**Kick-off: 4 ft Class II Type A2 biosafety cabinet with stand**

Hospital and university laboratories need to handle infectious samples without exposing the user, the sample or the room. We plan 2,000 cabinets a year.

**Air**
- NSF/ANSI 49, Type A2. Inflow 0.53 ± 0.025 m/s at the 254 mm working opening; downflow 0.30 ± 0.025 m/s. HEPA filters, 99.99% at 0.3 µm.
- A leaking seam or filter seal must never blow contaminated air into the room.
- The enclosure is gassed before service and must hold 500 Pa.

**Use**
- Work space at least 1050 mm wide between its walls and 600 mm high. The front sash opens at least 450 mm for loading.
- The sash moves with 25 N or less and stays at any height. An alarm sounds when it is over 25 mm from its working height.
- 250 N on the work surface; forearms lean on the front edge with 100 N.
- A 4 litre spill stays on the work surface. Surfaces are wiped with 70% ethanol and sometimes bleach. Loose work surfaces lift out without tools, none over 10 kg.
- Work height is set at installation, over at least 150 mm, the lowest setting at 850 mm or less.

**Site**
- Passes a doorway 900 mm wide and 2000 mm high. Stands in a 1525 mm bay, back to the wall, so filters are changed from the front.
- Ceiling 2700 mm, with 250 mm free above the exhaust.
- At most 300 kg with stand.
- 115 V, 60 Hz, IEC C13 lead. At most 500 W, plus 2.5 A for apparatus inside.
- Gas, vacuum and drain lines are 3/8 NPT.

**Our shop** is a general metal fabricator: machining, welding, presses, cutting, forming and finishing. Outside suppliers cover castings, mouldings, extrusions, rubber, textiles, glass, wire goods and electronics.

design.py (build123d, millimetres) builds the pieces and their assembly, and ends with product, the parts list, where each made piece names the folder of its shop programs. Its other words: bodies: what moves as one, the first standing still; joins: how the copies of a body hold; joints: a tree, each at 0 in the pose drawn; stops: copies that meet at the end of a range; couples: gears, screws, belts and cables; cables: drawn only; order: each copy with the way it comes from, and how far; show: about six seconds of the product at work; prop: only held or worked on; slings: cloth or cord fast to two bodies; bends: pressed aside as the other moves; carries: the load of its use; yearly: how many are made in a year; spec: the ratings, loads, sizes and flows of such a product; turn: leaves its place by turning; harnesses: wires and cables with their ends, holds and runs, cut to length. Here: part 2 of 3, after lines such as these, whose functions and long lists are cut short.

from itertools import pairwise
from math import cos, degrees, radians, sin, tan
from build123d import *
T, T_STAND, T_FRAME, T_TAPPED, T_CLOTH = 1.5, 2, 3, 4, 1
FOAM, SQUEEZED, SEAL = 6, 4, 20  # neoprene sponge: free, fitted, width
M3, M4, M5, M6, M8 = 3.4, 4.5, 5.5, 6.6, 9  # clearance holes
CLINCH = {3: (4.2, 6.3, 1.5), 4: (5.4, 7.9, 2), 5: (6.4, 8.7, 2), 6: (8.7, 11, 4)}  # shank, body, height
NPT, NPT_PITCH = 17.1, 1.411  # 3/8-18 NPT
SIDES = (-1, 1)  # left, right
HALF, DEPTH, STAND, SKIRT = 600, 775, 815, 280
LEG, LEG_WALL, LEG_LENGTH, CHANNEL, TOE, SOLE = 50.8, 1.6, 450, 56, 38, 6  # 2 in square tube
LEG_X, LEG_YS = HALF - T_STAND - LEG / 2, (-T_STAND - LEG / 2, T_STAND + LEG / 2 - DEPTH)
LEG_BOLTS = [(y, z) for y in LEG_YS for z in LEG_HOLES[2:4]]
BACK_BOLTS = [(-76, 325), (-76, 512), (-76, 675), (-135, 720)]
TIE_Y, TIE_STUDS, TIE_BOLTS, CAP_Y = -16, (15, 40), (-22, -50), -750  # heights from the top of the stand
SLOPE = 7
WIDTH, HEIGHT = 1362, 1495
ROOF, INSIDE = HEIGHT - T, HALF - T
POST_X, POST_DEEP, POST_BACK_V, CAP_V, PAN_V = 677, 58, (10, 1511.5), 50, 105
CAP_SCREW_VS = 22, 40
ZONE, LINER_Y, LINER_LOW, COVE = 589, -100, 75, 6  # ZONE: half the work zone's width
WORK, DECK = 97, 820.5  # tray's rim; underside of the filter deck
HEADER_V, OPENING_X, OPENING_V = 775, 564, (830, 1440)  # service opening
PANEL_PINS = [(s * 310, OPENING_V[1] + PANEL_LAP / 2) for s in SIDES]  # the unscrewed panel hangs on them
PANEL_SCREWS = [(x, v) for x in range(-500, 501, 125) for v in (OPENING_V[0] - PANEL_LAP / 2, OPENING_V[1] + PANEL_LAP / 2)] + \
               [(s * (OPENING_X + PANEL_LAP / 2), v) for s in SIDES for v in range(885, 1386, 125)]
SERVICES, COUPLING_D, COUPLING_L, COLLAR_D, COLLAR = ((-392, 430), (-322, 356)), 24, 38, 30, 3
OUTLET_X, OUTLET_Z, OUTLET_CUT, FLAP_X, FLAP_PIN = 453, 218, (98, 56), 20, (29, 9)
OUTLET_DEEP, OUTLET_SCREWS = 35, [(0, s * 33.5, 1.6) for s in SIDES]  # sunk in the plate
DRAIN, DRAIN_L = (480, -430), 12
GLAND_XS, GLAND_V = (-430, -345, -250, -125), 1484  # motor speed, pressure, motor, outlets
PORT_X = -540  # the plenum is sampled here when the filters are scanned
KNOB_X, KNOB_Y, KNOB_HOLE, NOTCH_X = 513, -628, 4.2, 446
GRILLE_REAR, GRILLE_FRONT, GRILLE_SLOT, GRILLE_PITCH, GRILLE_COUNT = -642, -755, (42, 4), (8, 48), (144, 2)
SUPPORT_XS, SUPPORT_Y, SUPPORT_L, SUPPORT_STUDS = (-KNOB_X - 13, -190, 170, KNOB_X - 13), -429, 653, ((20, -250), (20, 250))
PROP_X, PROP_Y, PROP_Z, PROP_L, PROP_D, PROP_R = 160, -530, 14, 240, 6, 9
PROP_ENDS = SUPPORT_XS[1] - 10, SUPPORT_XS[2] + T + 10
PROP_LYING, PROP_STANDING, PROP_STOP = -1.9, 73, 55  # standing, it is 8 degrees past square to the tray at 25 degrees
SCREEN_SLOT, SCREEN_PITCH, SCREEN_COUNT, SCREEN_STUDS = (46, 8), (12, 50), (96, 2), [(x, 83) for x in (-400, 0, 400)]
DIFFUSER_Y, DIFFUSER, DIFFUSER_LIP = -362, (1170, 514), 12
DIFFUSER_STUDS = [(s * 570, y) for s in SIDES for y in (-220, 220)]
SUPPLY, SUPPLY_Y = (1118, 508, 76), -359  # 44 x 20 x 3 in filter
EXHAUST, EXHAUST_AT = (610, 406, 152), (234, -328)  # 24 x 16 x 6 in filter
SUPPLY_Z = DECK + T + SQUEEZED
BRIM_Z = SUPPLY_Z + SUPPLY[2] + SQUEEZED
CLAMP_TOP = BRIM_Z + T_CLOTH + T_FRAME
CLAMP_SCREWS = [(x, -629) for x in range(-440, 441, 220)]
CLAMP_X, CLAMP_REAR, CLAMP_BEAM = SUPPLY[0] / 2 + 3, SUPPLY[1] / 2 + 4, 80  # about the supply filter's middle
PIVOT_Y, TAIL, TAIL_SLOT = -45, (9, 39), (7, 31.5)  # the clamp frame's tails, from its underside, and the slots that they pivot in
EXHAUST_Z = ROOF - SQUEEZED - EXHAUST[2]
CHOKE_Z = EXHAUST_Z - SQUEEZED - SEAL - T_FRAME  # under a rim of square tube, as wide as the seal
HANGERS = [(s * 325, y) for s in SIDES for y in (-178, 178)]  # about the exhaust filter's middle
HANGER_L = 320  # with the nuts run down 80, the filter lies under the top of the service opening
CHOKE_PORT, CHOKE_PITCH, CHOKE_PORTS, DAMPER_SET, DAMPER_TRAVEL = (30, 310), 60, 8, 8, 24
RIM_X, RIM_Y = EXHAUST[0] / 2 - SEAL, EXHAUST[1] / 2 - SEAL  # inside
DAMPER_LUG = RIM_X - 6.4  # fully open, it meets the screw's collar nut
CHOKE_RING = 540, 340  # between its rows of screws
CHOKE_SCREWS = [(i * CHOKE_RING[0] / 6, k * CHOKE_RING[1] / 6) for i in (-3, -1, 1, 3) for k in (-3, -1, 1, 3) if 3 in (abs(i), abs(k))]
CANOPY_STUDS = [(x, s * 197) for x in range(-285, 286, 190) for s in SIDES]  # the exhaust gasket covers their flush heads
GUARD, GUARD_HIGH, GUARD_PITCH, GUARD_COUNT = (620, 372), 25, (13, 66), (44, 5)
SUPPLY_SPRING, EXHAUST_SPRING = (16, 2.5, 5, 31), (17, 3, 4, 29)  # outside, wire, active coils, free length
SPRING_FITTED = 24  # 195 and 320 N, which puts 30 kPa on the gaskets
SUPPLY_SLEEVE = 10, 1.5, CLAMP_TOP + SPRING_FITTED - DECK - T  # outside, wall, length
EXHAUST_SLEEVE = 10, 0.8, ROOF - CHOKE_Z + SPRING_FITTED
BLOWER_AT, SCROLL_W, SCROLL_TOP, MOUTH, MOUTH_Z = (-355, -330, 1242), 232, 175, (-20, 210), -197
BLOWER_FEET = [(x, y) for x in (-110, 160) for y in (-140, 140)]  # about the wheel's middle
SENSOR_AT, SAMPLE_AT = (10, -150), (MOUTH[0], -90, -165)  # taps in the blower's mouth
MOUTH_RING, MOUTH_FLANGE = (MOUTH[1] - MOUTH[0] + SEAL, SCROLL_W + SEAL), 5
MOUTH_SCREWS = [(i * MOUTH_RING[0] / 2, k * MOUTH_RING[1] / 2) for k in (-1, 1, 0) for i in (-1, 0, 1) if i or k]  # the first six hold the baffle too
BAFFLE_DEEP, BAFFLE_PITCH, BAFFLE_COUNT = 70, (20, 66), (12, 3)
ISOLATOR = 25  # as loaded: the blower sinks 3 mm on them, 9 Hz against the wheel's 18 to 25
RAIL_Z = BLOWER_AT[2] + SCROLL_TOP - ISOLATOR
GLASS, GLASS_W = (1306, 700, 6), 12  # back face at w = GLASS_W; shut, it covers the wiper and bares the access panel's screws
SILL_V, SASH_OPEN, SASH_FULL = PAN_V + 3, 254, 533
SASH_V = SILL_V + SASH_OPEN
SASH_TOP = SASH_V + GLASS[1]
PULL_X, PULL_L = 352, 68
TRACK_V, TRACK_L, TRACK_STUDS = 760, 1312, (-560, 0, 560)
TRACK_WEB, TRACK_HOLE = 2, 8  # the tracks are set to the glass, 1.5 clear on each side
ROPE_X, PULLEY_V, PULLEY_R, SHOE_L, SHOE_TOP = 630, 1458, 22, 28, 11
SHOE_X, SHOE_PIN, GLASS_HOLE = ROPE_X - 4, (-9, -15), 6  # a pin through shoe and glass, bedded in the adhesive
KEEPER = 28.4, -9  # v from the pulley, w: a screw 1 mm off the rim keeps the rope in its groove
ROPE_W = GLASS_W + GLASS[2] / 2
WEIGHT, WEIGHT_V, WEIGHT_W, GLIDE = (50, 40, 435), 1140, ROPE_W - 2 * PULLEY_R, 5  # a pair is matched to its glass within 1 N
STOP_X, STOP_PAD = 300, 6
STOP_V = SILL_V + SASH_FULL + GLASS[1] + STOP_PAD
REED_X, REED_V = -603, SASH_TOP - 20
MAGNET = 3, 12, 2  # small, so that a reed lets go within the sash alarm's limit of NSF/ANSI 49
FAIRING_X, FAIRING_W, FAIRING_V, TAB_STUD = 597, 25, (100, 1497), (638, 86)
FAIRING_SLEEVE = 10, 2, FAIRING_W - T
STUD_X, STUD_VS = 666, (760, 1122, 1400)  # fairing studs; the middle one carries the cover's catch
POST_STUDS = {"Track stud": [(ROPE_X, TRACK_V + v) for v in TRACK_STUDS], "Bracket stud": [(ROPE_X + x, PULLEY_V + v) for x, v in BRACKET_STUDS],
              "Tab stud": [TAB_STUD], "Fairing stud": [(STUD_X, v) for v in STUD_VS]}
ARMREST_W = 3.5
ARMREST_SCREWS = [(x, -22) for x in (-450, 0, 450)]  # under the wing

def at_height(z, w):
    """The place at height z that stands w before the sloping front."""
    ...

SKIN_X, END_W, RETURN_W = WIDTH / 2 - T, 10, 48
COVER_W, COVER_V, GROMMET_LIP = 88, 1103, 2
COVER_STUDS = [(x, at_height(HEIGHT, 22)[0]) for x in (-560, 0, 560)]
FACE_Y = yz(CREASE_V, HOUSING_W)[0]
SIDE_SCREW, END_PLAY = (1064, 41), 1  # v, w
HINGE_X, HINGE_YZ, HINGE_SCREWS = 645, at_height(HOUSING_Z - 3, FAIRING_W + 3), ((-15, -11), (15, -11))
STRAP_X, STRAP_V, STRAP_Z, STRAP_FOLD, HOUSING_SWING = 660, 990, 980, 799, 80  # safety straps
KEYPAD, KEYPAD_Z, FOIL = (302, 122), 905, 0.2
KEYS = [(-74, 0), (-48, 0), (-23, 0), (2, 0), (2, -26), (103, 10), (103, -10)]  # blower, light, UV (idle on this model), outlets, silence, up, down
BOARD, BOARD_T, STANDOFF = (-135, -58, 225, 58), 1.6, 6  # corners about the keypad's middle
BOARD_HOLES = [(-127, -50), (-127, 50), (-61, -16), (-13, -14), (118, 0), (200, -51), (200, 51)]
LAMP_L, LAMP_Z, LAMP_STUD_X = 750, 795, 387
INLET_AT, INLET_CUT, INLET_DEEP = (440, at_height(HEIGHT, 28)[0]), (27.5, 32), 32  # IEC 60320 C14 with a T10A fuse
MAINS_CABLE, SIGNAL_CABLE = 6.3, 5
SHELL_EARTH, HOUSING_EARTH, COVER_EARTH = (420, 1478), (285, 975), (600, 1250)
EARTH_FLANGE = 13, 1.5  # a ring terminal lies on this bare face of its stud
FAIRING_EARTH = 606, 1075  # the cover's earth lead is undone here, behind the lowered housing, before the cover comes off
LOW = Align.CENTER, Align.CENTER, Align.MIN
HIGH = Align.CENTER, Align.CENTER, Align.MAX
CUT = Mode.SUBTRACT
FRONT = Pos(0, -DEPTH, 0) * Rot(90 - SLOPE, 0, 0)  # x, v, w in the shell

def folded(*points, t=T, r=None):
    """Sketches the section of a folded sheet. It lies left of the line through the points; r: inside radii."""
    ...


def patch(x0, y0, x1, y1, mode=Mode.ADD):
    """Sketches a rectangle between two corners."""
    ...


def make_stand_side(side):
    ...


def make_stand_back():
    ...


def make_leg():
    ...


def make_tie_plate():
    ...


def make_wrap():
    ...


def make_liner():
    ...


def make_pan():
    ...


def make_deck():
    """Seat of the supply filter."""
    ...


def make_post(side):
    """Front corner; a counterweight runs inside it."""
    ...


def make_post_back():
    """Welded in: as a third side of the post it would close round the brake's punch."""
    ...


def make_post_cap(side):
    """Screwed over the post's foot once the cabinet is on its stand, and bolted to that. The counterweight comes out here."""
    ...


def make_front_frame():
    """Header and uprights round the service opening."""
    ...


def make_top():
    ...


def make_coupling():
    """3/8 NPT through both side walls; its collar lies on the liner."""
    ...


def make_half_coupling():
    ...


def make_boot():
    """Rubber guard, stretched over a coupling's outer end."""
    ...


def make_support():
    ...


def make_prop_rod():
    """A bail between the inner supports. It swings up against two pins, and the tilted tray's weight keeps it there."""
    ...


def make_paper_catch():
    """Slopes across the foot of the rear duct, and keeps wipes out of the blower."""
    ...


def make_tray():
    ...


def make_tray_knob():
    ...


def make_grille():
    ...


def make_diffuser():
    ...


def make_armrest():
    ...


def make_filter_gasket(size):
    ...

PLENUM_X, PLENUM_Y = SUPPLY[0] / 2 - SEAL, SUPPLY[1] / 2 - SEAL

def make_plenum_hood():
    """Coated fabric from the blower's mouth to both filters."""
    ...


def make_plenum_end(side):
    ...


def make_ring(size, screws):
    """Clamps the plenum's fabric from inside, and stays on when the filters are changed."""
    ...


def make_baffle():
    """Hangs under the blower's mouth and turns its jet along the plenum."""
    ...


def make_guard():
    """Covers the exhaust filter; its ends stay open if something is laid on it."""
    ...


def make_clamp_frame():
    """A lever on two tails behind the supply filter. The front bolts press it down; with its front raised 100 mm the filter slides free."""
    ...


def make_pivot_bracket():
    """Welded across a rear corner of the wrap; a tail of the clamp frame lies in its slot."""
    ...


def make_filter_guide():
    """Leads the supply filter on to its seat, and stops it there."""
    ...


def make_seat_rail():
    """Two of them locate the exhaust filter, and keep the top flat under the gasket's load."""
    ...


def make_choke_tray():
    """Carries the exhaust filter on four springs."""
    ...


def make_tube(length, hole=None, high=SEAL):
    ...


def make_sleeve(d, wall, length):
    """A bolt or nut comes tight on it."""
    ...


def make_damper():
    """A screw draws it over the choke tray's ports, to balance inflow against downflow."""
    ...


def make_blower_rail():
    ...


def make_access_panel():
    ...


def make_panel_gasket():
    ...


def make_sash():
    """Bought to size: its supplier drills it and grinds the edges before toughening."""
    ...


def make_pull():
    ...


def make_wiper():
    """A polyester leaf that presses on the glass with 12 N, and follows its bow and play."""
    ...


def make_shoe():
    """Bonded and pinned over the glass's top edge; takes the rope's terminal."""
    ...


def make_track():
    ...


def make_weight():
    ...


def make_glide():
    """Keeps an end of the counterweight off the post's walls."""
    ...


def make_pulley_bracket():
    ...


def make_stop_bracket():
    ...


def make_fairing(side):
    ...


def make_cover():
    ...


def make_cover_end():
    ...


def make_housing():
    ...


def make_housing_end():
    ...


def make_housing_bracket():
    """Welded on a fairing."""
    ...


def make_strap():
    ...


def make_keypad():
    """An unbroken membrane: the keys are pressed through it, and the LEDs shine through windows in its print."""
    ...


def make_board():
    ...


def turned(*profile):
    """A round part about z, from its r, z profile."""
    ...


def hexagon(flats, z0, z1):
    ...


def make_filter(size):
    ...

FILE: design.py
def make_blower():
    """Double-inlet scroll with its motor on three arms; the axis lies along y."""
    with BuildPart() as blower:
        with Locations((sum(MOUTH) / 2, 0, MOUTH_Z)):
            Box(MOUTH_RING[0] + SEAL, MOUTH_RING[1] + SEAL, MOUTH_FLANGE, align=LOW)
            with Locations(*MOUTH_SCREWS):
                Hole(2)
        for wall, mode in ((0, Mode.ADD), (2, CUT)):
            with BuildSketch(Plane.XZ):
                with BuildLine():
                    a, b, c, d = (MOUTH[0], wall - 130), (wall - 150, 0), (25, SCROLL_TOP - wall), (MOUTH[1] - wall, -10)
                    for start, end, radius in ((a, b, 130), (b, c, 175), (c, d, 185)):
                        RadiusArc(start, end, radius - wall)
                    Polyline(d, (d[0], MOUTH_Z), (a[0] + wall, MOUTH_Z), a)
                make_face()
            extrude(amount=SCROLL_W / 2 - wall, both=True, mode=mode)
        with Locations((25, 0, SCROLL_TOP)):  # mounting plate
            Box(300, 310, 6, align=LOW)
            Box(40, SCROLL_W, 1.5, align=HIGH)
        with Locations(*[(x, y, SCROLL_TOP) for x, y in BLOWER_FEET]):
            Cylinder(3, 6, align=LOW, mode=CUT)
        with Locations(Plane.XZ):
            Cylinder(100, SCROLL_W, mode=CUT)
            with Locations((0, 0, 10)):
                Cylinder(62, 140, align=LOW)
                Cylinder(6.35, 30, align=HIGH)
            with Locations((0, 0, SCROLL_W / 2)), PolarLocations(88, 3, 90):
                Box(60, 16, 4, align=LOW)
        with Locations(Plane.XZ * Pos(*SENSOR_AT, SCROLL_W / 2), Pos(SAMPLE_AT) * outward(-1)):
            Cylinder(6, 6, align=HIGH)
            Hole(2.5, 6)
    return blower.part


def make_sensor():
    return turned((0, -6), (2.5, -6), (2.5, 0), (14, 0), (14, 20), (0, 20))


def make_sample_tap():
    with BuildPart() as tap:
        add(turned((0, -4), (2.5, -4), (2.5, 0), (5.9, 0), (5.9, 16.5), (5, 16.5), (5, 19), (0, 19)))
        add(hexagon(12, 0, 4))
        Hole(1.25)
    return tap.part


def make_sample_port():
    """Its valve stays shut until the tester's plug goes in, even with the cap off."""
    with BuildPart() as port:
        add(turned((2, -16), (6, -16), (6, -9), (8, -9), (8, 24), (0, 24), (0, -4), (2, -4)))
        add(hexagon(19, 0, 4))
    return port.part


def make_isolator():
    """A hollow rubber barrel between two plates."""
    with BuildPart() as mount:
        Cylinder(14, ISOLATOR, align=LOW)
        fillet(mount.edges().filter_by(GeomType.CIRCLE), 5)
        Cylinder(3, 8, align=LOW, mode=CUT)
        with Locations((0, 0, 7)):
            Cylinder(11.5, ISOLATOR - 11, align=LOW, mode=CUT)
        with Locations((0, 0, ISOLATOR)):
            Cylinder(3, 8, align=LOW)
    return mount.part


def make_blower_wheel():
    with BuildPart() as wheel:
        Cylinder(115, 2)
        Cylinder(15, 18)
        with Locations((0, 0, -105), (0, 0, 105)):
            Cylinder(115, 2)
            Cylinder(96, 2, mode=CUT)
        with PolarLocations(105, 30):
            Box(20, 1.2, 210, rotation=(0, 0, -40))  # forward-curved blades
        Hole(6.4)
    return wheel.part


def make_service_valve():
    """Flow along x, stem along z; 3/8 NPT inlet and a serrated hose nozzle."""
    barbs = [p for k in range(7) for p in ((6 - 0.35 * k, 38 + 6 * k), (5.2 - 0.35 * k, 44 + 6 * k))]
    with BuildPart() as valve:
        add(turned((0, -62), (NPT / 2, -62), (NPT / 2, -52), (9.5, -52), (9.5, 26), (7, 38), *barbs, (0, 80)), rotation=(0, 90, 0))
        add(hexagon(24, -52, -36), rotation=(0, 90, 0))
        Cylinder(9, 22, align=LOW)
        with Locations((0, 0, -6)):
            Cylinder(6, 30, align=LOW, mode=CUT)
        Cylinder(2.25, 170, rotation=(0, 90, 0), mode=CUT)
    return valve.part


def make_drain_valve():
    with BuildPart() as valve:
        add(turned((0, -26), (NPT / 2, -26), (NPT / 2, 24), (0, 24)), rotation=(0, 90, 0))
        add(hexagon(22, -16, 14), rotation=(0, 90, 0))
        Cylinder(9, 22, align=LOW)
        with Locations((0, 0, -6)):
            Cylinder(6, 30, align=LOW, mode=CUT)
        Cylinder(3.5, 60, rotation=(0, 90, 0), mode=CUT)
    return valve.part


def make_valve_lever(bore):
    with BuildPart() as lever:
        add(turned((0, -5.95), (5.95, -5.95), (5.95, 22.1), (12, 22.1), (12, 37), (9, 40), (0, 41)))
        with BuildSketch(Plane.XZ):
            Polygon((0, 27), (62, 28), (62, 39), (0, 36), align=None)
            fillet(vertices().group_by(Axis.X)[-1], 3)
        extrude(amount=3, both=True)
        Cylinder(bore / 2, 14, rotation=(0, 90, 0), mode=CUT)
    return lever.part


def make_pipe_plug():
    with BuildPart() as plug:
        Cylinder(NPT / 2, 10, align=HIGH)
        add(hexagon(19, 0, 8))
    return plug.part


def make_outlet(gfci=False):
    """Two NEMA 5-15R sockets in a closed box, wired from its back, with a sealed plate."""
    with BuildPart() as outlet:
        Box(122, 76, 4, align=LOW)
        chamfer(outlet.edges().group_by(Axis.Z)[-1], 2)
        Box(OUTLET_CUT[0] - 0.4, OUTLET_CUT[1] - 0.4, OUTLET_DEEP, align=HIGH)
        with Locations(*OUTLET_SCREWS):
            Cylinder(3, 3, align=LOW, mode=CUT)
            Hole(M3 / 2)
        if gfci:
            with Locations((-48, -8, 4), (-48, 8, 4)):
                Box(10, 12, 3)  # sealed test and reset buttons
        with Locations(*[(s * FLAP_X, 0, 4) for s in SIDES]):
            with Locations((-6.35, 4), (6.35, 4)):
                Box(2, 8, 32, mode=CUT)
            with Locations((0, -8)):
                Hole(2.6, 20)
            with Locations((-14, FLAP_PIN[0]), (14, FLAP_PIN[0])):
                Box(4, 7, 9, align=LOW)
        with Locations((0, *FLAP_PIN)):
            Cylinder(1.2, 70, rotation=(0, 90, 0))
    return outlet.part


def make_outlet_flap():
    """About its pin; the unit's spring holds it shut."""
    with BuildPart() as flap:
        with BuildSketch(Plane.XY.offset(4 - FLAP_PIN[1])):
            patch(-17, -5, 17, -54)
            fillet(vertices(), 7)
        extrude(amount=9, taper=10)
        with BuildSketch(Plane.XY.offset(1)):
            patch(-6, -20, 6, -62)  # rib and finger tab
        extrude(amount=5)
        with Locations((0, -4, 0)):
            Box(23.6, 8, 5)
        Cylinder(3.5, 23.6, rotation=(0, 90, 0))
        Cylinder(1.3, 24, rotation=(0, 90, 0), mode=CUT)
    return flap.part


def make_inlet():
    with BuildPart() as inlet:
        Box(31, 36, 3, align=LOW)
        Box(INLET_CUT[0] - 0.4, INLET_CUT[1] - 0.4, INLET_DEEP, align=HIGH)
        with BuildSketch(Plane.XZ):  # snaps
            Polygon((-14.5, -T), (-13, -9), (13, -9), (14.5, -T), align=None)
        extrude(amount=4, both=True)
        with BuildSketch(Plane.XY.offset(3)):
            Polygon((-12.3, -3.3), (12.3, -3.3), (12.3, 8.3), (7.3, 13.3), (-7.3, 13.3), (-12.3, 8.3), align=None)
        extrude(amount=-16.5, mode=CUT)
        with Locations((-7, 3, -24), (7, 3, -24), (0, 7, -24)):
            Box(2, 4, 25.5, align=LOW)
    return inlet.part


def make_lamp():
    with BuildPart() as lamp:
        Box(LAMP_L, 26, 26, align=LOW)
        chamfer(lamp.edges().filter_by(Axis.X).group_by(Axis.Z)[-1].sort_by(Axis.Y)[-1], 22)  # this face shines down at the tray
        Box(2 * LAMP_STUD_X + 16, 20, T, align=LOW)
        with Locations(*[(s * LAMP_STUD_X, 0) for s in SIDES]):
            Hole(M5 / 2)
    return lamp.part


def make_key_switch():
    with BuildPart() as switch:
        Box(6, 6, 3.5, align=LOW)
        with Locations((0, 0, 3.5)):
            Hole(1.8, 2.3)
    return switch.part


def make_key():
    return turned((0, 1.5), (1.75, 1.5), (1.75, 4.5), (3.6, 4.5), (3.6, STANDOFF + T - 0.4), (0, STANDOFF + T))


def make_reed_switch():
    with BuildPart() as switch:
        Box(14, 28, 5.5, align=LOW)
    return switch.part


def make_magnet():
    """Its poles lie along the reeds."""
    with BuildPart() as magnet:
        Box(*MAGNET, align=HIGH)
    return magnet.part


def make_hinge_leaf(moving):
    """About the pin, along x. The fixed leaf lies on the fairing, the moving one under the housing."""
    with BuildPart() as leaf:
        with BuildSketch(Plane.YZ):
            patch(*((0, 1.8, -20, 3) if moving else (0, -1.8, 22, -3)))
        extrude(amount=25, both=True)
        with Locations(Plane.YZ):
            Cylinder(3, 50)
            with Locations(*([(0, 0, -22), (0, 0, 22)] if moving else [(0, 0, 0)])):
                Cylinder(3.2, 22.2, mode=CUT)
            Cylinder(1.55, 50, mode=CUT) if moving else Cylinder(1.5, 50)
        if moving:
            with Locations(*HINGE_SCREWS):
                Hole(M4 / 2)
    return leaf.part


def make_pulley():
    return turned((8.05, -5), (25, -5), (25, -3), (PULLEY_R - 1, -0.8), (PULLEY_R - 1, 0.8), (25, 3), (25, 5), (8.05, 5))


def make_pulley_hub():
    return turned((2.55, -6), (9, -6), (9, -5.1), (8, -5.1), (8, 5.1), (9, 5.1), (9, 6), (2.55, 6))


def make_terminal(thread):
    """Swaged on the rope's end."""
    with BuildPart() as terminal:
        add(turned((0, -thread), (2.5, -thread), (2.5, 16), (0, 16)))
        add(hexagon(8, 0, 4))
    return terminal.part


def make_foot_insert():
    with BuildPart() as insert:
        with BuildSketch():
            RectangleRounded(55, 55, 5)
        extrude(amount=-SOLE)
        with BuildSketch():
            RectangleRounded(LEG - 2 * LEG_WALL + 0.04, LEG - 2 * LEG_WALL + 0.04, 3)
        extrude(amount=35)
        Hole(10)
    return insert.part


def make_foot():
    with BuildPart() as foot:
        add(turned((0, 0), (15, 0), (17.5, 2), (18.5, TOE), (10, TOE), (10, TOE + 45), (0, TOE + 45)))
        with Locations((0, -20), (0, 20)):
            Box(40, 9, 22, align=LOW, mode=CUT)  # spanner flats
    return foot.part


def make_grommet(hole, bore):
    """For sheet that lies under z = 0."""
    with BuildPart() as grommet:
        with Locations((0, 0, 0), (0, 0, -T - GROMMET_LIP)):
            Cylinder(hole / 2 + 2, GROMMET_LIP, align=LOW)
        fillet(grommet.edges().filter_by(GeomType.CIRCLE), 0.8)
        Cylinder(hole / 2, T, align=HIGH)
        Hole(bore / 2)
    return grommet.part


def make_catch_stud():
    """Screws on a fairing stud; its head snaps through a grommet of the cover."""
    neck = RETURN_W - FAIRING_W - GROMMET_LIP
    head = neck + T + 2 * GROMMET_LIP
    with BuildPart() as stud:
        add(hexagon(10, 0, neck))
        add(turned((0, neck), (3.5, neck), (3.5, head), (3.85, head + 1), (3.85, head + 2), (2.5, head + 5), (0, head + 5)))
        Cylinder(2.5, 10, align=LOW, mode=CUT)
    return stud.part


def make_bumper():
    return turned((0, 0), (6, 0), (5, -STOP_PAD), (0, -STOP_PAD))


def make_axle_cap():
    grip, bore = PROP_D / 2 - 0.06, PROP_D / 2 + 0.1
    return turned((grip, 0), (6.5, 0), (6.5, 1.5), (4.5, 3), (4.5, 11), (0, 11), (0, 10), (bore, 10), (bore, 2.5), (grip, 2.5))


def make_gland(cable):
    with BuildPart() as gland:
        add(turned((0, -8), (8, -8), (8, 6), (10.6, 6), (10.6, 19), (7.6, 25), (0, 25)))
        add(hexagon(19, 0, 3.5))
        Hole(cable / 2)
    return gland.part


def make_tie_mount():
    """Adhesive base with a bridge for a cable tie."""
    with BuildPart() as mount:
        Box(20, 20, 1.5, align=LOW)
        Box(8, 8, 5, align=LOW)
        with Locations((0, 0, 1.5)):
            Box(5, 8, 2, align=LOW, mode=CUT)
            Box(8, 5, 2, align=LOW, mode=CUT)
    return mount.part


def make_tie_anchor():
    """A strip with a bridge for a cable tie, spot welded through both feet."""
    with BuildPart() as anchor:
        with BuildSketch(Plane.XZ):
            folded((-30, 0), (-9, 0), (-5, 4), (5, 4), (9, 0), (30, 0), t=1)
        extrude(amount=8, both=True)
    return anchor.part


def make_spring(sizes):
    outer, inner = sizes[0] / 2, sizes[0] / 2 - sizes[1]
    return turned((inner, 0), (outer, 0), (outer, SPRING_FITTED), (inner, SPRING_FITTED))


# ---------------------------------------------------------------- standard parts
FLATS = {4: 7, 5: 8, 6: 10, 8: 13, 16: 22}
WASHER = {5: (5.3, 10, 1), 6: (6.4, 18, 1.6), 8: (8.4, 16, 1.6)}
LOCK_WASHER = 0.8
PAN_HEAD = {3: (5.6, 2.4), 4: (8, 3.1), 5: (9.5, 3.7)}


def make_rod(d, length, align=LOW):
    with BuildPart() as rod:
        Cylinder(d / 2, length, align=align)
    return rod.part


def make_earth_stud():
    r, high = EARTH_FLANGE[0] / 2, EARTH_FLANGE[1]
    return turned((0, 0), (r, 0), (r, high), (2.5, high), (2.5, 10), (0, 10))


def make_standoff():
    return turned((0, 0), (3, 0), (3, STANDOFF), (1.5, STANDOFF), (1.5, 1.5), (0, 1.5))


def make_spring_pin():
    return turned((1.2, -6), (2, -6), (2, 6), (1.2, 6))


def make_bolt(d, length):
    with BuildPart() as bolt:
        add(hexagon(FLATS[d], 0, {4: 2.8, 6: 4, 8: 5.3}[d]))
        Cylinder(d / 2, length, align=HIGH)
    return bolt.part


def make_screw(d, length):
    head, height = PAN_HEAD[d]
    with BuildPart() as screw:
        Cylinder(head / 2, height, align=LOW)
        fillet(screw.edges().sort_by(Axis.Z)[-1], height / 2)
        Cylinder(d / 2, length, align=HIGH)
        with Locations((0, 0, height)):
            Box(d, d / 5, height, mode=CUT)
            Box(d / 5, d, height, mode=CUT)
    return screw.part


def make_shoulder_screw():
    """Its shoulder seats on the frame, which sets the gasket's squeeze."""
    seat = -SQUEEZED - T
    with BuildPart() as screw:
        add(turned((0, seat - 7), (2.5, seat - 7), (2.5, seat), (3.5, seat), (3.5, 0), (6, 0), (6, 0.5), (5.5, 0.5), (5.5, 3.2), (0, 3.2)))
        with Locations((0, 0, 3.2)):
            Box(12, 1.2, 2.6, mode=CUT)
    return screw.part


def make_lock_nut():
    with BuildPart() as nut:
        Cylinder(3.6, 6.2, align=LOW)
        add(make_nut(5))
        Hole(2.5)
    return nut.part


def make_lock_washer():
    return turned((4.2, 0), (7.5, 0), (7.5, LOCK_WASHER), (4.2, LOCK_WASHER))


def make_nut(d):
    with BuildPart() as nut:
        add(hexagon(FLATS[d], 0, {5: 4.7, 8: 6.8, 16: 4}[d]))
        Hole(d / 2)
    return nut.part


def make_flange_nut(d, flange, height):
    with BuildPart() as nut:
        Cylinder(flange / 2, d / 5, align=LOW)
        add(hexagon(FLATS[d], 0, height))
        Hole(d / 2)
    return nut.part


def make_dome_nut(d):
    with BuildPart() as nut:
        Cylinder(0.475 * FLATS[d], 2 * d, align=LOW)
        fillet(nut.edges().sort_by(Axis.Z)[-1], 0.45 * FLATS[d])
        add(hexagon(FLATS[d], 0, 0.8 * d))
        Cylinder(d / 2, 1.2 * d, align=LOW, mode=CUT)
    return nut.part


def make_knurled_nut():
    return turned((2.5, 0), (5, 0), (5, 6.5), (10, 6.5), (10, 11.5), (2.5, 11.5))


def make_clinch_nut(d):
    shank, body, height = CLINCH[d]
    return turned((d / 2, -0.9), (shank / 2, -0.9), (shank / 2, 0), (body / 2, 0), (body / 2, height), (d / 2, height))


def make_washer(d):
    bore, outside, height = WASHER[d]
    return turned((bore / 2, 0), (outside / 2, 0), (outside / 2, height), (bore / 2, height))


# ---------------------------------------------------------------- places
def shell(x=0, y=0, z=0):
    return Pos(x, y, STAND + z)


def front(x=0, v=0, w=0):
    return shell() * FRONT * Pos(x, v, w)


def outward(side):
    """Turns a part's z to the left or the right."""
    return Rot(0, 90 * side, 0)


def half_turn(side):
    """The left copy of a piece is the right one turned round."""
    return Rot(0, 0, 90 - 90 * side)


def turned_over(side):
    """The left copy of a piece is the right one turned over."""
    return Rot(0, 90 - 90 * side, 0)


DOWN, FORWARD, BACKWARD = Rot(180, 0, 0), Rot(90, 0, 0), Rot(-90, 0, 0)
keypad = shell(0, FACE_Y, KEYPAD_Z) * FORWARD
board = keypad * Pos(0, 0, -T - STANDOFF - BOARD_T)
choke = shell(*EXHAUST_AT, CHOKE_Z)
rim = choke * Pos(0, 0, T_FRAME + SEAL / 2)
damper_axis = [rim * outward(1)]
blower = shell(*BLOWER_AT)
sensor = blower * Pos(SENSOR_AT[0], -SCROLL_W / 2, SENSOR_AT[1]) * FORWARD
sample_tap = blower * Pos(SAMPLE_AT) * outward(-1)
mouth_ring = blower * Pos(sum(MOUTH) / 2, 0, MOUTH_Z - T_CLOTH) * DOWN
choke_ring = choke * Pos(0, 0, -T_CLOTH) * DOWN
clamp = shell(0, SUPPLY_Y, BRIM_Z + T_CLOTH)
prop = shell(0, PROP_Y, PROP_Z) * Rot(PROP_LYING, 0, 0)  # it lies on a support's foot
prop_stop = shell(0, PROP_Y, PROP_Z) * Rot(PROP_STANDING, 0, 0) * Pos(0, PROP_STOP, PROP_D / 2 + 2.5)
couplings = [shell(s * ZONE, y, z) * outward(s) for s in SIDES for y, z in SERVICES]
service_valve = shell(ZONE - COLLAR - 52, *SERVICES[1]) * Rot(0, 0, 180)
drain_valve = shell(*DRAIN, -DRAIN_L - 16) * FORWARD * Rot(0, 0, -90)
outlets = [shell(s * OUTLET_X, LINER_Y, OUTLET_Z) * FORWARD for s in SIDES]
flaps = [at * Pos(s * FLAP_X, *FLAP_PIN) for at in outlets for s in SIDES]
hinges = [shell(s * HINGE_X, *HINGE_YZ) for s in SIDES]
brackets = [front(s * ROPE_X, PULLEY_V) * half_turn(s) for s in SIDES]
pulleys = [at * Pos(0, 0, ROPE_W - PULLEY_R) * outward(-1) for at in brackets]
weights = [front(s * ROPE_X, WEIGHT_V - WEIGHT[2] / 2, WEIGHT_W) * BACKWARD * half_turn(s) for s in SIDES]
shoes = [front(s * SHOE_X, SASH_TOP, ROPE_W) * turned_over(s) for s in SIDES]
legs = [Pos(s * LEG_X, y, TOE + SOLE) for s in SIDES for y in LEG_YS]
leg_bolts = [Pos(s * HALF, y, z) * outward(s) for s in SIDES for y, z in LEG_BOLTS]
back_bolts = [Pos(s * HALF, y, z) * outward(s) for s in SIDES for y, z in BACK_BOLTS]
tie_bolts = [(shell(s * HALF, y, z) * outward(s), t) for s in SIDES for y, t in ((TIE_Y, T_FRAME), (CAP_Y, T)) for z in TIE_BOLTS]
isolators = [blower * Pos(x, y, SCROLL_TOP - ISOLATOR) for x, y in BLOWER_FEET]


def in_housing(x, z):
    return shell(x, FACE_Y + T, z) * BACKWARD


# Studs and pins by their job: the copy that each stands on, and its place
STUDS = {
    "Tie stud": [("Wrap-1", shell(s * HALF, TIE_Y, z) * outward(s)) for s in SIDES for z in TIE_STUDS],
    "Support stud": [("Pan-1", shell(x + dx, SUPPORT_Y + dy, T)) for x in SUPPORT_XS for dx, dy in SUPPORT_STUDS],
    "Prop stop": [("Tray support-2", prop_stop * Pos(SUPPORT_XS[1] + T, 0) * outward(1)), ("Tray support-3", prop_stop * Pos(SUPPORT_XS[2], 0) * outward(-1))],
    "Screen stud": [("Liner-1", shell(x, LINER_Y, z) * FORWARD) for x, z in SCREEN_STUDS],
    "Panel pin": [("Front frame-1", front(*at)) for at in PANEL_PINS],
    "Diffuser stud": [("Deck-1", shell(x, DIFFUSER_Y + y, DECK) * DOWN) for x, y in DIFFUSER_STUDS],
    "Canopy stud": [("Top-1", shell(*EXHAUST_AT, HEIGHT) * Pos(x, y)) for x, y in CANOPY_STUDS],
    "Cover stud": [("Top-1", shell(x, y, HEIGHT)) for x, y in COVER_STUDS],
    "Lamp stud": [("Housing-1", in_housing(s * LAMP_STUD_X, LAMP_Z)) for s in SIDES],
    "Earth stud": [("Front frame-1", front(*SHELL_EARTH)), ("Housing-1", in_housing(*HOUSING_EARTH)),
                   ("Right fairing-1", front(*FAIRING_EARTH, FAIRING_W)), ("Cover-1", front(*COVER_EARTH, COVER_W - T) * DOWN)],
    "Strap stud": [(fairing, front(s * STRAP_X, STRAP_V, FAIRING_W)) for s, fairing in zip(SIDES, ("Left fairing-1", "Right fairing-1"))]
    + [("Housing-1", in_housing(s * STRAP_X, STRAP_Z)) for s in SIDES],
    **{job: [(post, front(s * x, v)) for s, post in zip(SIDES, ("Left post-1", "Right post-1")) for x, v in places] for job, places in POST_STUDS.items()},
}
CLINCHED = "Screen stud", "Diffuser stud", "Canopy stud", "Cover stud", *POST_STUDS  # in laser-cut holes; the others are welded on
# Cable tie mounts: the copy that each is stuck on, and its place; the cables run along its x
MOUNTS = {
    **{f"top {k}": ("Top-1", shell(x, at_height(ROOF, 66)[0], ROOF) * DOWN) for k, x in enumerate((-520, -30, 250, 540))},
    **{f"{side} {k}": (f"{side} fairing-1", front(s * 625, v, FAIRING_W) * Rot(0, 0, 90))
       for s, side in zip(SIDES, ("Left", "Right")) for k, v in enumerate(range(1390, 800, -115), 1)},
    **{f"signal {k}": ("Housing-1", in_housing(*at)) for k, at in enumerate(((-255, 900), (-355, 880), (-480, 778)), 1)},
    **{f"mains {k}": ("Housing-1", in_housing(*at)) for k, at in enumerate(((355, 880), (480, 778)), 1)},
}
# Inside the shell, which is gassed, the ties hold on welded anchors; those in the duct are reached over the deck or under the liner
ANCHORS = {
    "roof": ("Top-1", shell(GLAND_XS[3], -300, ROOF) * DOWN * Rot(0, 0, 90)),
    **{f"duct {k}": ("Wrap-1", shell(GLAND_XS[3], -T, z) * FORWARD * Rot(0, 0, 90)) for k, z in enumerate(range(1350, 299, -350), 1)},
    **{f"link {k}": ("Wrap-1", shell(x, -T, 150) * FORWARD) for k, x in enumerate((-250, 0, 250), 1)},
}


def on_studs(job, height=0):
    return [at * Pos(0, 0, height) for _, at in STUDS[job]]


def raised(places, height):
    return [at * Pos(0, 0, height) for at in places]


def behind(places, depth):
    """On the far side of what a bolt goes through."""
    return [at * DOWN * Pos(0, 0, depth) for at in places]


AT = {
    "Leg washer": leg_bolts + behind(leg_bolts, CHANNEL),
    "Leg bolt": raised(leg_bolts, LOCK_WASHER),
    "Panel bolt": back_bolts,
    "Stand nut": behind(leg_bolts, CHANNEL + LOCK_WASHER) + behind(back_bolts, 2 * T_STAND),
    "Stand clinch nut": behind([at for at, _ in tie_bolts], T_STAND),
    "Tie bolt": [at * Pos(0, 0, t) for at, t in tie_bolts],
    "Cap screw": [front(s * ROPE_X, v, -POST_DEEP - T) * DOWN for s in SIDES for v in CAP_SCREW_VS],
    "Canopy nut": on_studs("Canopy stud", T),
    "Support nut": on_studs("Support stud", T),
    "Axle cap": [shell(x - s * 9.5, PROP_Y, PROP_Z) * outward(s) for s, x in zip(SIDES, PROP_ENDS)],
    "Screen nut": on_studs("Screen stud", T),
    "Tie nut": on_studs("Tie stud", T_FRAME),
    "Boot": raised(couplings, HALF - ZONE),
    "Pipe plug": behind(couplings[:3], COLLAR),
    "Armrest screw": [front(x, PAN_V + v, ARMREST_W) for x, v in ARMREST_SCREWS],
    "Isolator": isolators,
    "Blower washer": behind(isolators, T),
    "Blower bolt": behind(isolators, T + 1.6),
    "Ring screw": [choke_ring * Pos(x, y, T_FRAME) for x, y in CHOKE_SCREWS] + [mouth_ring * Pos(x, y, T_FRAME + T * bool(y)) for x, y in MOUTH_SCREWS],
    "Choke clinch nut": [choke * Pos(x, y, T_FRAME) for x, y in CHOKE_SCREWS],
    "Exhaust spring": [choke * Pos(x, y) * DOWN for x, y in HANGERS],
    "Supply spring": [shell(x, y, CLAMP_TOP) for x, y in CLAMP_SCREWS],
    "Deck clinch nut": [shell(x, y, DECK) * DOWN for x, y in CLAMP_SCREWS],
    "Top nut": [shell(*EXHAUST_AT, HEIGHT) * Pos(x, y) for x, y in HANGERS],
    "Damper screw": raised(damper_axis, RIM_X + SEAL),
    "Collar nut": behind(damper_axis, 0.2 - RIM_X),  # backed off, so that the screw turns
    "Damper clinch nut": behind(damper_axis, DAMPER_SET + T - DAMPER_LUG),
    "Damper socket": raised(damper_axis, HALF - EXHAUST_AT[0]),
    "Sample port": [front(PORT_X, GLAND_V)],
    "Panel screw": [front(x, v, SQUEEZED + T) for x, v in PANEL_SCREWS],
    "Signal gland": [front(x, GLAND_V) for x in GLAND_XS[:2]],
    "Mains gland": [front(x, GLAND_V) for x in GLAND_XS[2:]],
    "Stop bracket": [front(s * STOP_X, STOP_V, SQUEEZED + T) for s in SIDES],
    "Sash stop": [front(s * STOP_X, STOP_V, GLASS_W + GLASS[2]) * BACKWARD for s in SIDES],
    "Sash terminal": [front(s * ROPE_X, SASH_TOP + SHOE_TOP, ROPE_W) * BACKWARD for s in SIDES],
    "Shoe pin": [at * Pos(SHOE_PIN) for at in shoes],
    "Keeper screw": [front(s * (ROPE_X + 6 + T_FRAME), PULLEY_V + KEEPER[0], KEEPER[1]) * outward(s) for s in SIDES],
    "Glide": raised([at * end for at in weights for end in (Pos(), DOWN)], WEIGHT[2] / 2),
    "Pulley screw": raised(pulleys, 6),
    "Pulley nut": [at * Rot(0, 0, 30) for at in behind(pulleys, 6 + T_FRAME)],  # jams the screw in the bracket's thread
    "Track nut": on_studs("Track stud", TRACK_WEB),
    "Bracket nut": on_studs("Bracket stud", T_FRAME),
    "Diffuser nut": on_studs("Diffuser stud", T),
    "Lamp nut": on_studs("Lamp stud", T),
    "Earth nut": on_studs("Earth stud", EARTH_FLANGE[1] + 1),
    "Strap nut": on_studs("Strap stud", T_CLOTH),
    "Tab washer": on_studs("Tab stud", T),
    "Tab nut": on_studs("Tab stud", T + 1),
    "Fairing sleeve": on_studs("Fairing stud", FAIRING_W - T),
    "Fairing nut": [front(s * STUD_X, v, FAIRING_W) for s in SIDES for v in STUD_VS[::2]],
    "Catch stud": [front(s * STUD_X, STUD_VS[1], FAIRING_W) for s in SIDES],
    "Catch grommet": [front(s * STUD_X, STUD_VS[1], RETURN_W) * DOWN for s in SIDES],
    "Knurled nut": on_studs("Cover stud", T),
    "Hinge screw": [at * Pos(x, y, 1.8) * DOWN for at in hinges for x, y in HINGE_SCREWS],
    "Hinge clinch nut": [at * Pos(x, y, 3 + T) for at in hinges for x, y in HINGE_SCREWS],
    "Side screw": [front(s * WIDTH / 2, *SIDE_SCREW) * outward(s) for s in SIDES],
    "Standoff": [in_housing(x, KEYPAD_Z + z) for x, z in BOARD_HOLES],
    "Key": [board * Pos(x, y, BOARD_T) for x, y in KEYS],
    "Outlet screw": [at * Pos(screw) for at in outlets for screw in OUTLET_SCREWS],
    "Tie mount": [at for _, at in MOUNTS.values()],
    "Tie anchor": [at for _, at in ANCHORS.values()],
    **{job: on_studs(job, -T if job in CLINCHED else 0) for job in STUDS},
}
AT |= {
    **dict.fromkeys(("Exhaust sleeve", "Hanger washer"), raised(AT["Exhaust spring"], SPRING_FITTED)),
    "Hanger rod": raised(AT["Top nut"], 6.8),
    "Hanger cap": behind(AT["Top nut"], HANGER_L - 6.8 - 9.6),  # the nuts can't run off, nor the rod chafe the plenum
    "Hanger nut": raised(AT["Exhaust spring"], SPRING_FITTED + 1.6),
    **dict.fromkeys(("Supply sleeve", "Clamp washer"), raised(AT["Supply spring"], SPRING_FITTED)),
    "Clamp bolt": raised(AT["Supply spring"], SPRING_FITTED + 1.6),
    "Pan clinch nut": behind(AT["Armrest screw"], ARMREST_W + 2 * T),
    "Post clinch nut": behind(AT["Cap screw"], 2 * T),
    "Liner clinch nut": behind(AT["Outlet screw"], OUTLET_SCREWS[0][2] + T),
    "Damper plug": raised(AT["Damper socket"], DRAIN_L),
    "Gland nut": behind(AT["Signal gland"] + AT["Mains gland"] + AT["Sample port"], T_TAPPED),
    "Weight terminal": raised(AT["Glide"][::2], GLIDE),
    "Glide screw": raised(AT["Glide"][1::2], GLIDE),
    "Board screw": raised(AT["Standoff"], STANDOFF + BOARD_T),
}

if __name__ == "__main__":
    stud, nut = make_rod(5, 8), make_nut(5)
    assembly = Compound(children=[
        Pos(-HALF, 0) * make_stand_side(-1),  # Left stand side-1
        Pos(HALF, 0) * make_stand_side(1),  # Right stand side-1
        Pos() * make_stand_back(),  # Stand back-1
        *legs * make_leg(),  # Leg
        *legs * make_foot_insert(),  # Foot insert

        *raised(legs, -TOE - SOLE) * make_foot(),  # Foot
        *AT["Leg washer"] * make_lock_washer(),  # Leg washer
        *AT["Leg bolt"] * make_bolt(8, 65),  # Leg bolt
        *AT["Panel bolt"] * make_bolt(8, 12),  # Panel bolt
        *AT["Stand nut"] * make_dome_nut(8),  # Stand nut
        *AT["Stand clinch nut"] * make_clinch_nut(6),  # Stand clinch nut
        *[shell(s * HALF, TIE_Y) * half_turn(s) for s in SIDES] * make_tie_plate(),  # Tie plate
        *AT["Tie bolt"] * make_bolt(6, 10),  # Tie bolt
        *AT["Tie stud"] * stud,  # Tie stud
        *AT["Tie nut"] * make_dome_nut(5),  # Tie nut

        shell() * make_wrap(),  # Wrap-1
        shell() * make_liner(),  # Liner-1
        shell() * make_pan(),  # Pan-1
        shell() * make_deck(),  # Deck-1
        front() * make_post(-1),  # Left post-1
        front() * make_post(1),  # Right post-1
        *[front(w=T / 2 - POST_DEEP) * turned_over(s) for s in SIDES] * make_post_back(),  # Post back
        *AT["Post clinch nut"] * make_clinch_nut(5),  # Post clinch nut
        *AT["Cap screw"] * make_screw(5, 6),  # Cap screw
        shell() * make_post_cap(-1),  # Left post cap-1
        shell() * make_post_cap(1),  # Right post cap-1
        front() * make_front_frame(),  # Front frame-1
        shell(z=ROOF) * make_top(),  # Top-1
        *AT["Canopy stud"] * make_rod(5, 10),  # Canopy stud
        shell(*EXHAUST_AT, HEIGHT + GUARD_HIGH) * make_guard(),  # Exhaust guard-1
        *AT["Canopy nut"] * nut,  # Canopy nut
        *couplings * make_coupling(),  # Coupling
        *AT["Boot"] * make_boot(),  # Boot
        *AT["Pipe plug"] * make_pipe_plug(),  # Pipe plug
        service_valve * make_service_valve(),  # Service valve-1
        service_valve * make_valve_lever(4.5),  # Service lever-1
        shell(*DRAIN) * DOWN * make_half_coupling(),  # Drain socket-1
        drain_valve * make_drain_valve(),  # Drain valve-1
        drain_valve * Rot(0, 0, -90) * make_valve_lever(7),  # Drain lever-1
        outlets[0] * make_outlet(gfci=True),  # GFCI outlet-1
        *flaps[:2] * make_outlet_flap(),  # GFCI flap
        outlets[1] * make_outlet(),  # Outlet-1
        *flaps[2:] * make_outlet_flap(),  # Outlet flap
        *AT["Outlet screw"] * make_screw(3, 6),  # Outlet screw
        *AT["Liner clinch nut"] * make_clinch_nut(3),  # Liner clinch nut

        *AT["Support stud"] * stud,  # Support stud
        *[shell(x, SUPPORT_Y, T) for x in SUPPORT_XS] * make_support(),  # Tray support
        *AT["Support nut"] * make_knurled_nut(),  # Support nut
        shell() * make_paper_catch(),  # Paper catch-1
        *AT["Screen stud"] * stud,  # Screen stud
        *AT["Screen nut"] * nut,  # Screen nut
        prop * make_prop_rod(),  # Prop rod-1
        *AT["Prop stop"] * make_rod(5, 35),  # Prop stop
        *AT["Axle cap"] * make_axle_cap(),  # Axle cap
        shell(z=WORK) * make_tray(),  # Work tray-1
        *[shell(s * KNOB_X, KNOB_Y, WORK) for s in SIDES] * make_tray_knob(),  # Tray knob
        shell(0, (GRILLE_REAR + GRILLE_FRONT) / 2, WORK) * make_grille(),  # Grille-1
        front(v=PAN_V) * make_armrest(),  # Armrest-1
        *AT["Armrest screw"] * make_bolt(4, 10),  # Armrest screw
        *AT["Pan clinch nut"] * make_clinch_nut(4),  # Pan clinch nut
        shell(0, DIFFUSER_Y, DECK) * make_diffuser(),  # Diffuser-1
        *AT["Diffuser stud"] * stud,  # Diffuser stud
        *AT["Diffuser nut"] * nut,  # Diffuser nut

        shell(0, SUPPLY_Y, SUPPLY_Z) * make_filter(SUPPLY),  # Supply filter-1
        *[shell(0, SUPPLY_Y, z) for z in (DECK + T, BRIM_Z - FOAM)] * make_filter_gasket(SUPPLY),  # Supply gasket
        shell(0, SUPPLY_Y, BRIM_Z) * make_plenum_hood(),  # Plenum hood-1
        shell(0, SUPPLY_Y - PLENUM_Y, BRIM_Z) * make_plenum_end(-1),  # Plenum front-1
        shell(0, SUPPLY_Y + PLENUM_Y, BRIM_Z) * make_plenum_end(1),  # Plenum back-1
        choke_ring * make_ring(CHOKE_RING, CHOKE_SCREWS),  # Choke ring-1
        mouth_ring * make_ring(MOUTH_RING, MOUTH_SCREWS),  # Mouth ring-1
        mouth_ring * Pos(0, 0, T_FRAME + BAFFLE_DEEP) * make_baffle(),  # Baffle-1
        *AT["Ring screw"] * make_screw(4, 10),  # Ring screw
        *AT["Choke clinch nut"] * make_clinch_nut(4),  # Choke clinch nut
        clamp * make_clamp_frame(),  # Clamp frame-1
        clamp * Pos(0, CLAMP_REAR - SEAL / 2, T_FRAME + CLAMP_BEAM / 2) * make_tube(2 * CLAMP_X - 4 * T_FRAME, high=CLAMP_BEAM),  # Clamp beam-1
        *[clamp * Pos(0, -SUPPLY_Y, TAIL[1] - TAIL_SLOT[1] / 2) * turned_over(s) for s in SIDES] * make_pivot_bracket(),  # Pivot bracket
        *[shell(0, SUPPLY_Y, DECK + T + SEAL / 2) * turned_over(s) for s in SIDES] * make_filter_guide(),  # Filter guide
        *AT["Deck clinch nut"] * make_clinch_nut(6),  # Deck clinch nut
        *AT["Supply sleeve"] * make_sleeve(*SUPPLY_SLEEVE),  # Supply sleeve
        *AT["Supply spring"] * make_spring(SUPPLY_SPRING),  # Supply spring
        *AT["Clamp washer"] * make_washer(6),  # Clamp washer
        *AT["Clamp bolt"] * make_bolt(6, 130),  # Clamp bolt
        shell(*EXHAUST_AT, EXHAUST_Z) * make_filter(EXHAUST),  # Exhaust filter-1
        *[shell(*EXHAUST_AT, z) for z in (EXHAUST_Z - SQUEEZED, ROOF - FOAM)] * make_filter_gasket(EXHAUST),  # Exhaust gasket
        choke * make_choke_tray(),  # Choke tray-1
        *[rim * Pos(0, s * (RIM_Y + SEAL / 2)) for s in SIDES] * make_tube(EXHAUST[0]),  # Rim side
        rim * Pos(-RIM_X - SEAL / 2, 0) * Rot(0, 0, 90) * make_tube(2 * RIM_Y),  # Rim end-1
        rim * Pos(RIM_X + SEAL / 2, 0) * Rot(0, 0, 90) * make_tube(2 * RIM_Y, M5),  # Drilled rim end-1
        choke * Pos(-DAMPER_SET, 0, T_FRAME) * make_damper(),  # Damper-1
        AT["Damper clinch nut"][0] * make_clinch_nut(5),  # Damper clinch nut-1
        AT["Damper screw"][0] * make_screw(5, 60),  # Damper screw-1
        AT["Collar nut"][0] * make_lock_nut(),  # Collar nut-1
        AT["Damper socket"][0] * make_half_coupling(),  # Damper socket-1
        AT["Damper plug"][0] * make_pipe_plug(),  # Damper plug-1
        *[shell(*EXHAUST_AT, ROOF) * half_turn(s) for s in SIDES] * make_seat_rail(),  # Seat rail
        *AT["Top nut"] * make_flange_nut(8, 22.5, 10),  # Top nut
        *AT["Hanger rod"] * make_rod(8, HANGER_L, HIGH),  # Hanger rod
        *AT["Exhaust sleeve"] * make_sleeve(*EXHAUST_SLEEVE),  # Exhaust sleeve
        *AT["Exhaust spring"] * make_spring(EXHAUST_SPRING),  # Exhaust spring
        *AT["Hanger washer"] * make_washer(8),  # Hanger washer
        *AT["Hanger nut"] * make_nut(8),  # Hanger nut
        *AT["Hanger cap"] * make_dome_nut(8),  # Hanger cap
        *[shell(BLOWER_AT[0] + x, BLOWER_AT[1], RAIL_Z) * half_turn(s) for s, (x, _) in zip(SIDES, BLOWER_FEET[::2])] * make_blower_rail(),  # Blower rail
        blower * make_blower(),  # Blower-1
        blower * FORWARD * make_blower_wheel(),  # Blower wheel-1
        *AT["Isolator"] * make_isolator(),  # Isolator
        *AT["Blower washer"] * make_washer(6),  # Blower washer
        *AT["Blower bolt"] * make_bolt(6, 10),  # Blower bolt
        sensor * make_sensor(),  # Pressure sensor-1
        sample_tap * make_sample_tap(),  # Sample tap-1
        AT["Sample port"][0] * make_sample_port(),  # Sample port-1
        *AT["Panel pin"] * make_rod(5, 16),  # Panel pin
        front(w=SQUEEZED - FOAM) * make_panel_gasket(),  # Panel gasket-1
        front(w=SQUEEZED) * make_access_panel(),  # Access panel-1
        *AT["Panel screw"] * make_shoulder_screw(),  # Panel screw

        front(0, SASH_V + GLASS[1] / 2, GLASS_W) * make_sash(),  # Sash-1
        *[front(s * PULL_X, SASH_V + 15, GLASS_W + GLASS[2]) for s in SIDES] * make_pull(),  # Pull
        *shoes * make_shoe(),  # Sash shoe
        *AT["Sash terminal"] * make_terminal(10),  # Sash terminal
        *AT["Shoe pin"] * make_spring_pin(),  # Shoe pin
        front(REED_X, REED_V, GLASS_W) * make_magnet(),  # Magnet-1
        *[front(REED_X, v, 3) for v in (REED_V, REED_V - SASH_OPEN)] * make_reed_switch(),  # Sash sensor
        *[front(s * ROPE_X, TRACK_V) * half_turn(s) for s in SIDES] * make_track(),  # Track
        *AT["Track stud"] * stud,  # Track stud
        *AT["Track nut"] * make_flange_nut(5, 11.8, 5),  # Track nut
        front(v=HEADER_V + 1) * make_wiper(),  # Wiper-1
        *AT["Stop bracket"] * make_stop_bracket(),  # Stop bracket
        *AT["Sash stop"] * make_bumper(),  # Sash stop
        *weights * make_weight(),  # Counterweight
        *AT["Glide"] * make_glide(),  # Glide
        *AT["Weight terminal"] * make_terminal(15),  # Weight terminal
        *AT["Glide screw"] * make_screw(5, 16),  # Glide screw
        *brackets * make_pulley_bracket(),  # Pulley bracket
        *pulleys * make_pulley_hub(),  # Pulley hub
        *pulleys * make_pulley(),  # Pulley
        *AT["Pulley screw"] * make_screw(5, 20),  # Pulley screw
        *AT["Pulley nut"] * nut,  # Pulley nut
        *AT["Keeper screw"] * make_screw(5, 16),  # Keeper screw
        *AT["Bracket stud"] * make_rod(5, 10),  # Bracket stud
        *AT["Bracket nut"] * nut,  # Bracket nut
        front() * make_fairing(-1),  # Left fairing-1
        front() * make_fairing(1),  # Right fairing-1
        *AT["Fairing stud"] * make_rod(5, 35),  # Fairing stud
        *AT["Fairing sleeve"] * make_sleeve(*FAIRING_SLEEVE),  # Fairing sleeve
        *AT["Fairing nut"] * nut,  # Fairing nut
        *AT["Tab stud"] * stud,  # Tab stud
        *AT["Tab washer"] * make_washer(5),  # Tab washer
        *AT["Tab nut"] * make_dome_nut(5),  # Tab nut

        shell() * make_cover(),  # Cover-1
        *[shell(s * (SKIN_X + T / 2)) for s in SIDES] * make_cover_end(),  # Cover end
        *AT["Catch stud"] * make_catch_stud(),  # Catch stud
        *AT["Catch grommet"] * make_grommet(10, 7),  # Catch grommet
        *AT["Cover stud"] * make_rod(5, 10),  # Cover stud
        *AT["Knurled nut"] * make_knurled_nut(),  # Knurled nut
        shell() * make_housing(),  # Housing-1
        *[shell(s * (SKIN_X + T / 2)) for s in SIDES] * make_housing_end(),  # Housing end
        *[front(s * (SKIN_X - END_PLAY), SIDE_SCREW[0], FAIRING_W) * half_turn(s) for s in SIDES] * make_housing_bracket(),  # Housing bracket
        *AT["Side screw"] * make_screw(4, 8),  # Side screw
        *[at * Rot(90 - SLOPE, 0, 0) for at in hinges] * make_hinge_leaf(False),  # Fixed leaf
        *hinges * make_hinge_leaf(True),  # Moving leaf
        *AT["Hinge screw"] * make_screw(4, 6),  # Hinge screw
        *AT["Hinge clinch nut"] * make_clinch_nut(4),  # Hinge clinch nut
        *[shell(s * STRAP_X) for s in SIDES] * make_strap(),  # Safety strap
        *AT["Strap stud"] * stud,  # Strap stud
        *AT["Strap nut"] * make_lock_nut(),  # Strap nut
        keypad * make_keypad(),  # Keypad foil-1
        board * make_board(),  # Control board-1
        *AT["Key"] * make_key_switch(),  # Key switch
        *AT["Key"] * make_key(),  # Key
        *AT["Standoff"] * make_standoff(),  # Standoff
        *AT["Board screw"] * make_screw(3, 5),  # Board screw
        in_housing(0, LAMP_Z) * make_lamp(),  # Lamp-1
        *AT["Lamp stud"] * stud,  # Lamp stud
        *AT["Lamp nut"] * nut,  # Lamp nut
        shell(*INLET_AT, HEIGHT) * make_inlet(),  # Mains inlet-1
        *AT["Earth stud"] * make_earth_stud(),  # Earth stud
        *AT["Earth nut"] * make_lock_nut(),  # Earth nut
        *AT["Signal gland"] * make_gland(SIGNAL_CABLE),  # Signal gland
        *AT["Mains gland"] * make_gland(MAINS_CABLE),  # Mains gland
        *AT["Gland nut"] * make_nut(16),  # Gland nut
        *AT["Tie mount"] * make_tie_mount(),  # Tie mount
        *AT["Tie anchor"] * make_tie_anchor(),  # Tie anchor
    ])


# ---------------------------------------------------------------- product
def point(place):
    return list(place.position)


def way(place, local=(0, 0, 1)):
    return [round(c, 6) for c in (place * Pos(local)).position - place.position]


def named(piece, *numbers):
    return [f"{piece}-{k}" for k in numbers or range(1, len(AT[piece]) + 1)]


def put(copies, source=None, travel=60):
    return {"put": [copies] if isinstance(copies, str) else copies} | ({"from": source, "travel": travel} if source else {})


def fit(piece, *numbers, travel=20, then=()):
    """Steps that bring small parts in along their own axes; then: the rest of the way out."""
    steps = {}
    for k in numbers or range(1, len(AT[piece]) + 1):
        steps.setdefault(tuple(way(AT[piece][k - 1])), []).append(f"{piece}-{k}")
    return [lead(copies, [c * travel for c in axis], *then) for axis, copies in steps.items()]


def lead(copies, *path):
    return put(copies) | {"path": [list(move) for move in path]}


def group(name, *steps):
    return {"group": name, "steps": list(steps)}


def mounts_on(*hosts):
    return [k for k, (host, _) in enumerate(MOUNTS.values(), 1) if host in hosts]


def studs_on(copy):
    return [f"{job}-{k}" for job, studs in STUDS.items() for k, (host, _) in enumerate(studs, 1) if host == copy]


def made(material, finish, *names, **more):
    return {name: {"folder": name.lower().replace(" ", "_"), "material": material, "finish": finish, **more} for name in names}


def bought(what, *names, **more):
    return {name: {"bought": what, **more} for name in names}


def thread(male, d, pitch, start, end):
    """Along z if start and end are numbers."""
    start, end = (p if isinstance(p, tuple) else (0, 0, p) for p in (start, end))
    return {"male": male, "d": d, "pitch": pitch, "from": start, "to": end}


def joint(name, kind, place, axis, span=None, on="cabinet", **more):
    return {"name": name, "type": kind, "on": on, "moves": name, "at": point(place), "axis": axis, **more} | ({"range": span} if span else {})


UP, BELOW, LEFT, RIGHT, AHEAD, REAR = [0, 0, 1], [0, 0, -1], [-1, 0, 0], [1, 0, 0], [0, -1, 0], [0, 1, 0]
OUT, ALONG, DOWNHILL = way(front()), way(front(), (0, 1, 0)), way(front(), (0, -1, 0))
SS, BRUSHED, WHITE = "stainless steel 304", "brushed stainless steel", "#ececf0 paint"
A2 = {"material": SS, "finish": "stainless steel"}
CHROME = {"material": "brass", "finish": "chrome"}
NYLON = {"material": "pa6", "finish": "black plastic"}
RUBBER = {"material": "rubber", "finish": "black rubber"}
BLOWER = "double-inlet forward-curved blower 9-9 with 1/2 hp EC motor, 115 V 370 W, 1400 m3/h at 350 Pa"
OUTLET = "duplex outlet NEMA 5-15R 125 V 15 A with sprung flap covers"
GFCI = f"GFCI {OUTLET}, trips at 5 mA, feed-through"
SERVICE_VALVE = "laboratory ball valve 3/8 NPT with serrated nozzle, 5 bar"
DRAIN_VALVE = "stainless mini ball valve 3/8 NPT"
FOOT = "adjustable bullet foot for 2 in square tube, 450 kg"
PULLEY = "ball-bearing rope pulley 50 mm, for 2 mm wire rope"
KEY = "tactile switch 6 x 6 with round cap, surface mount, 2.6 N"
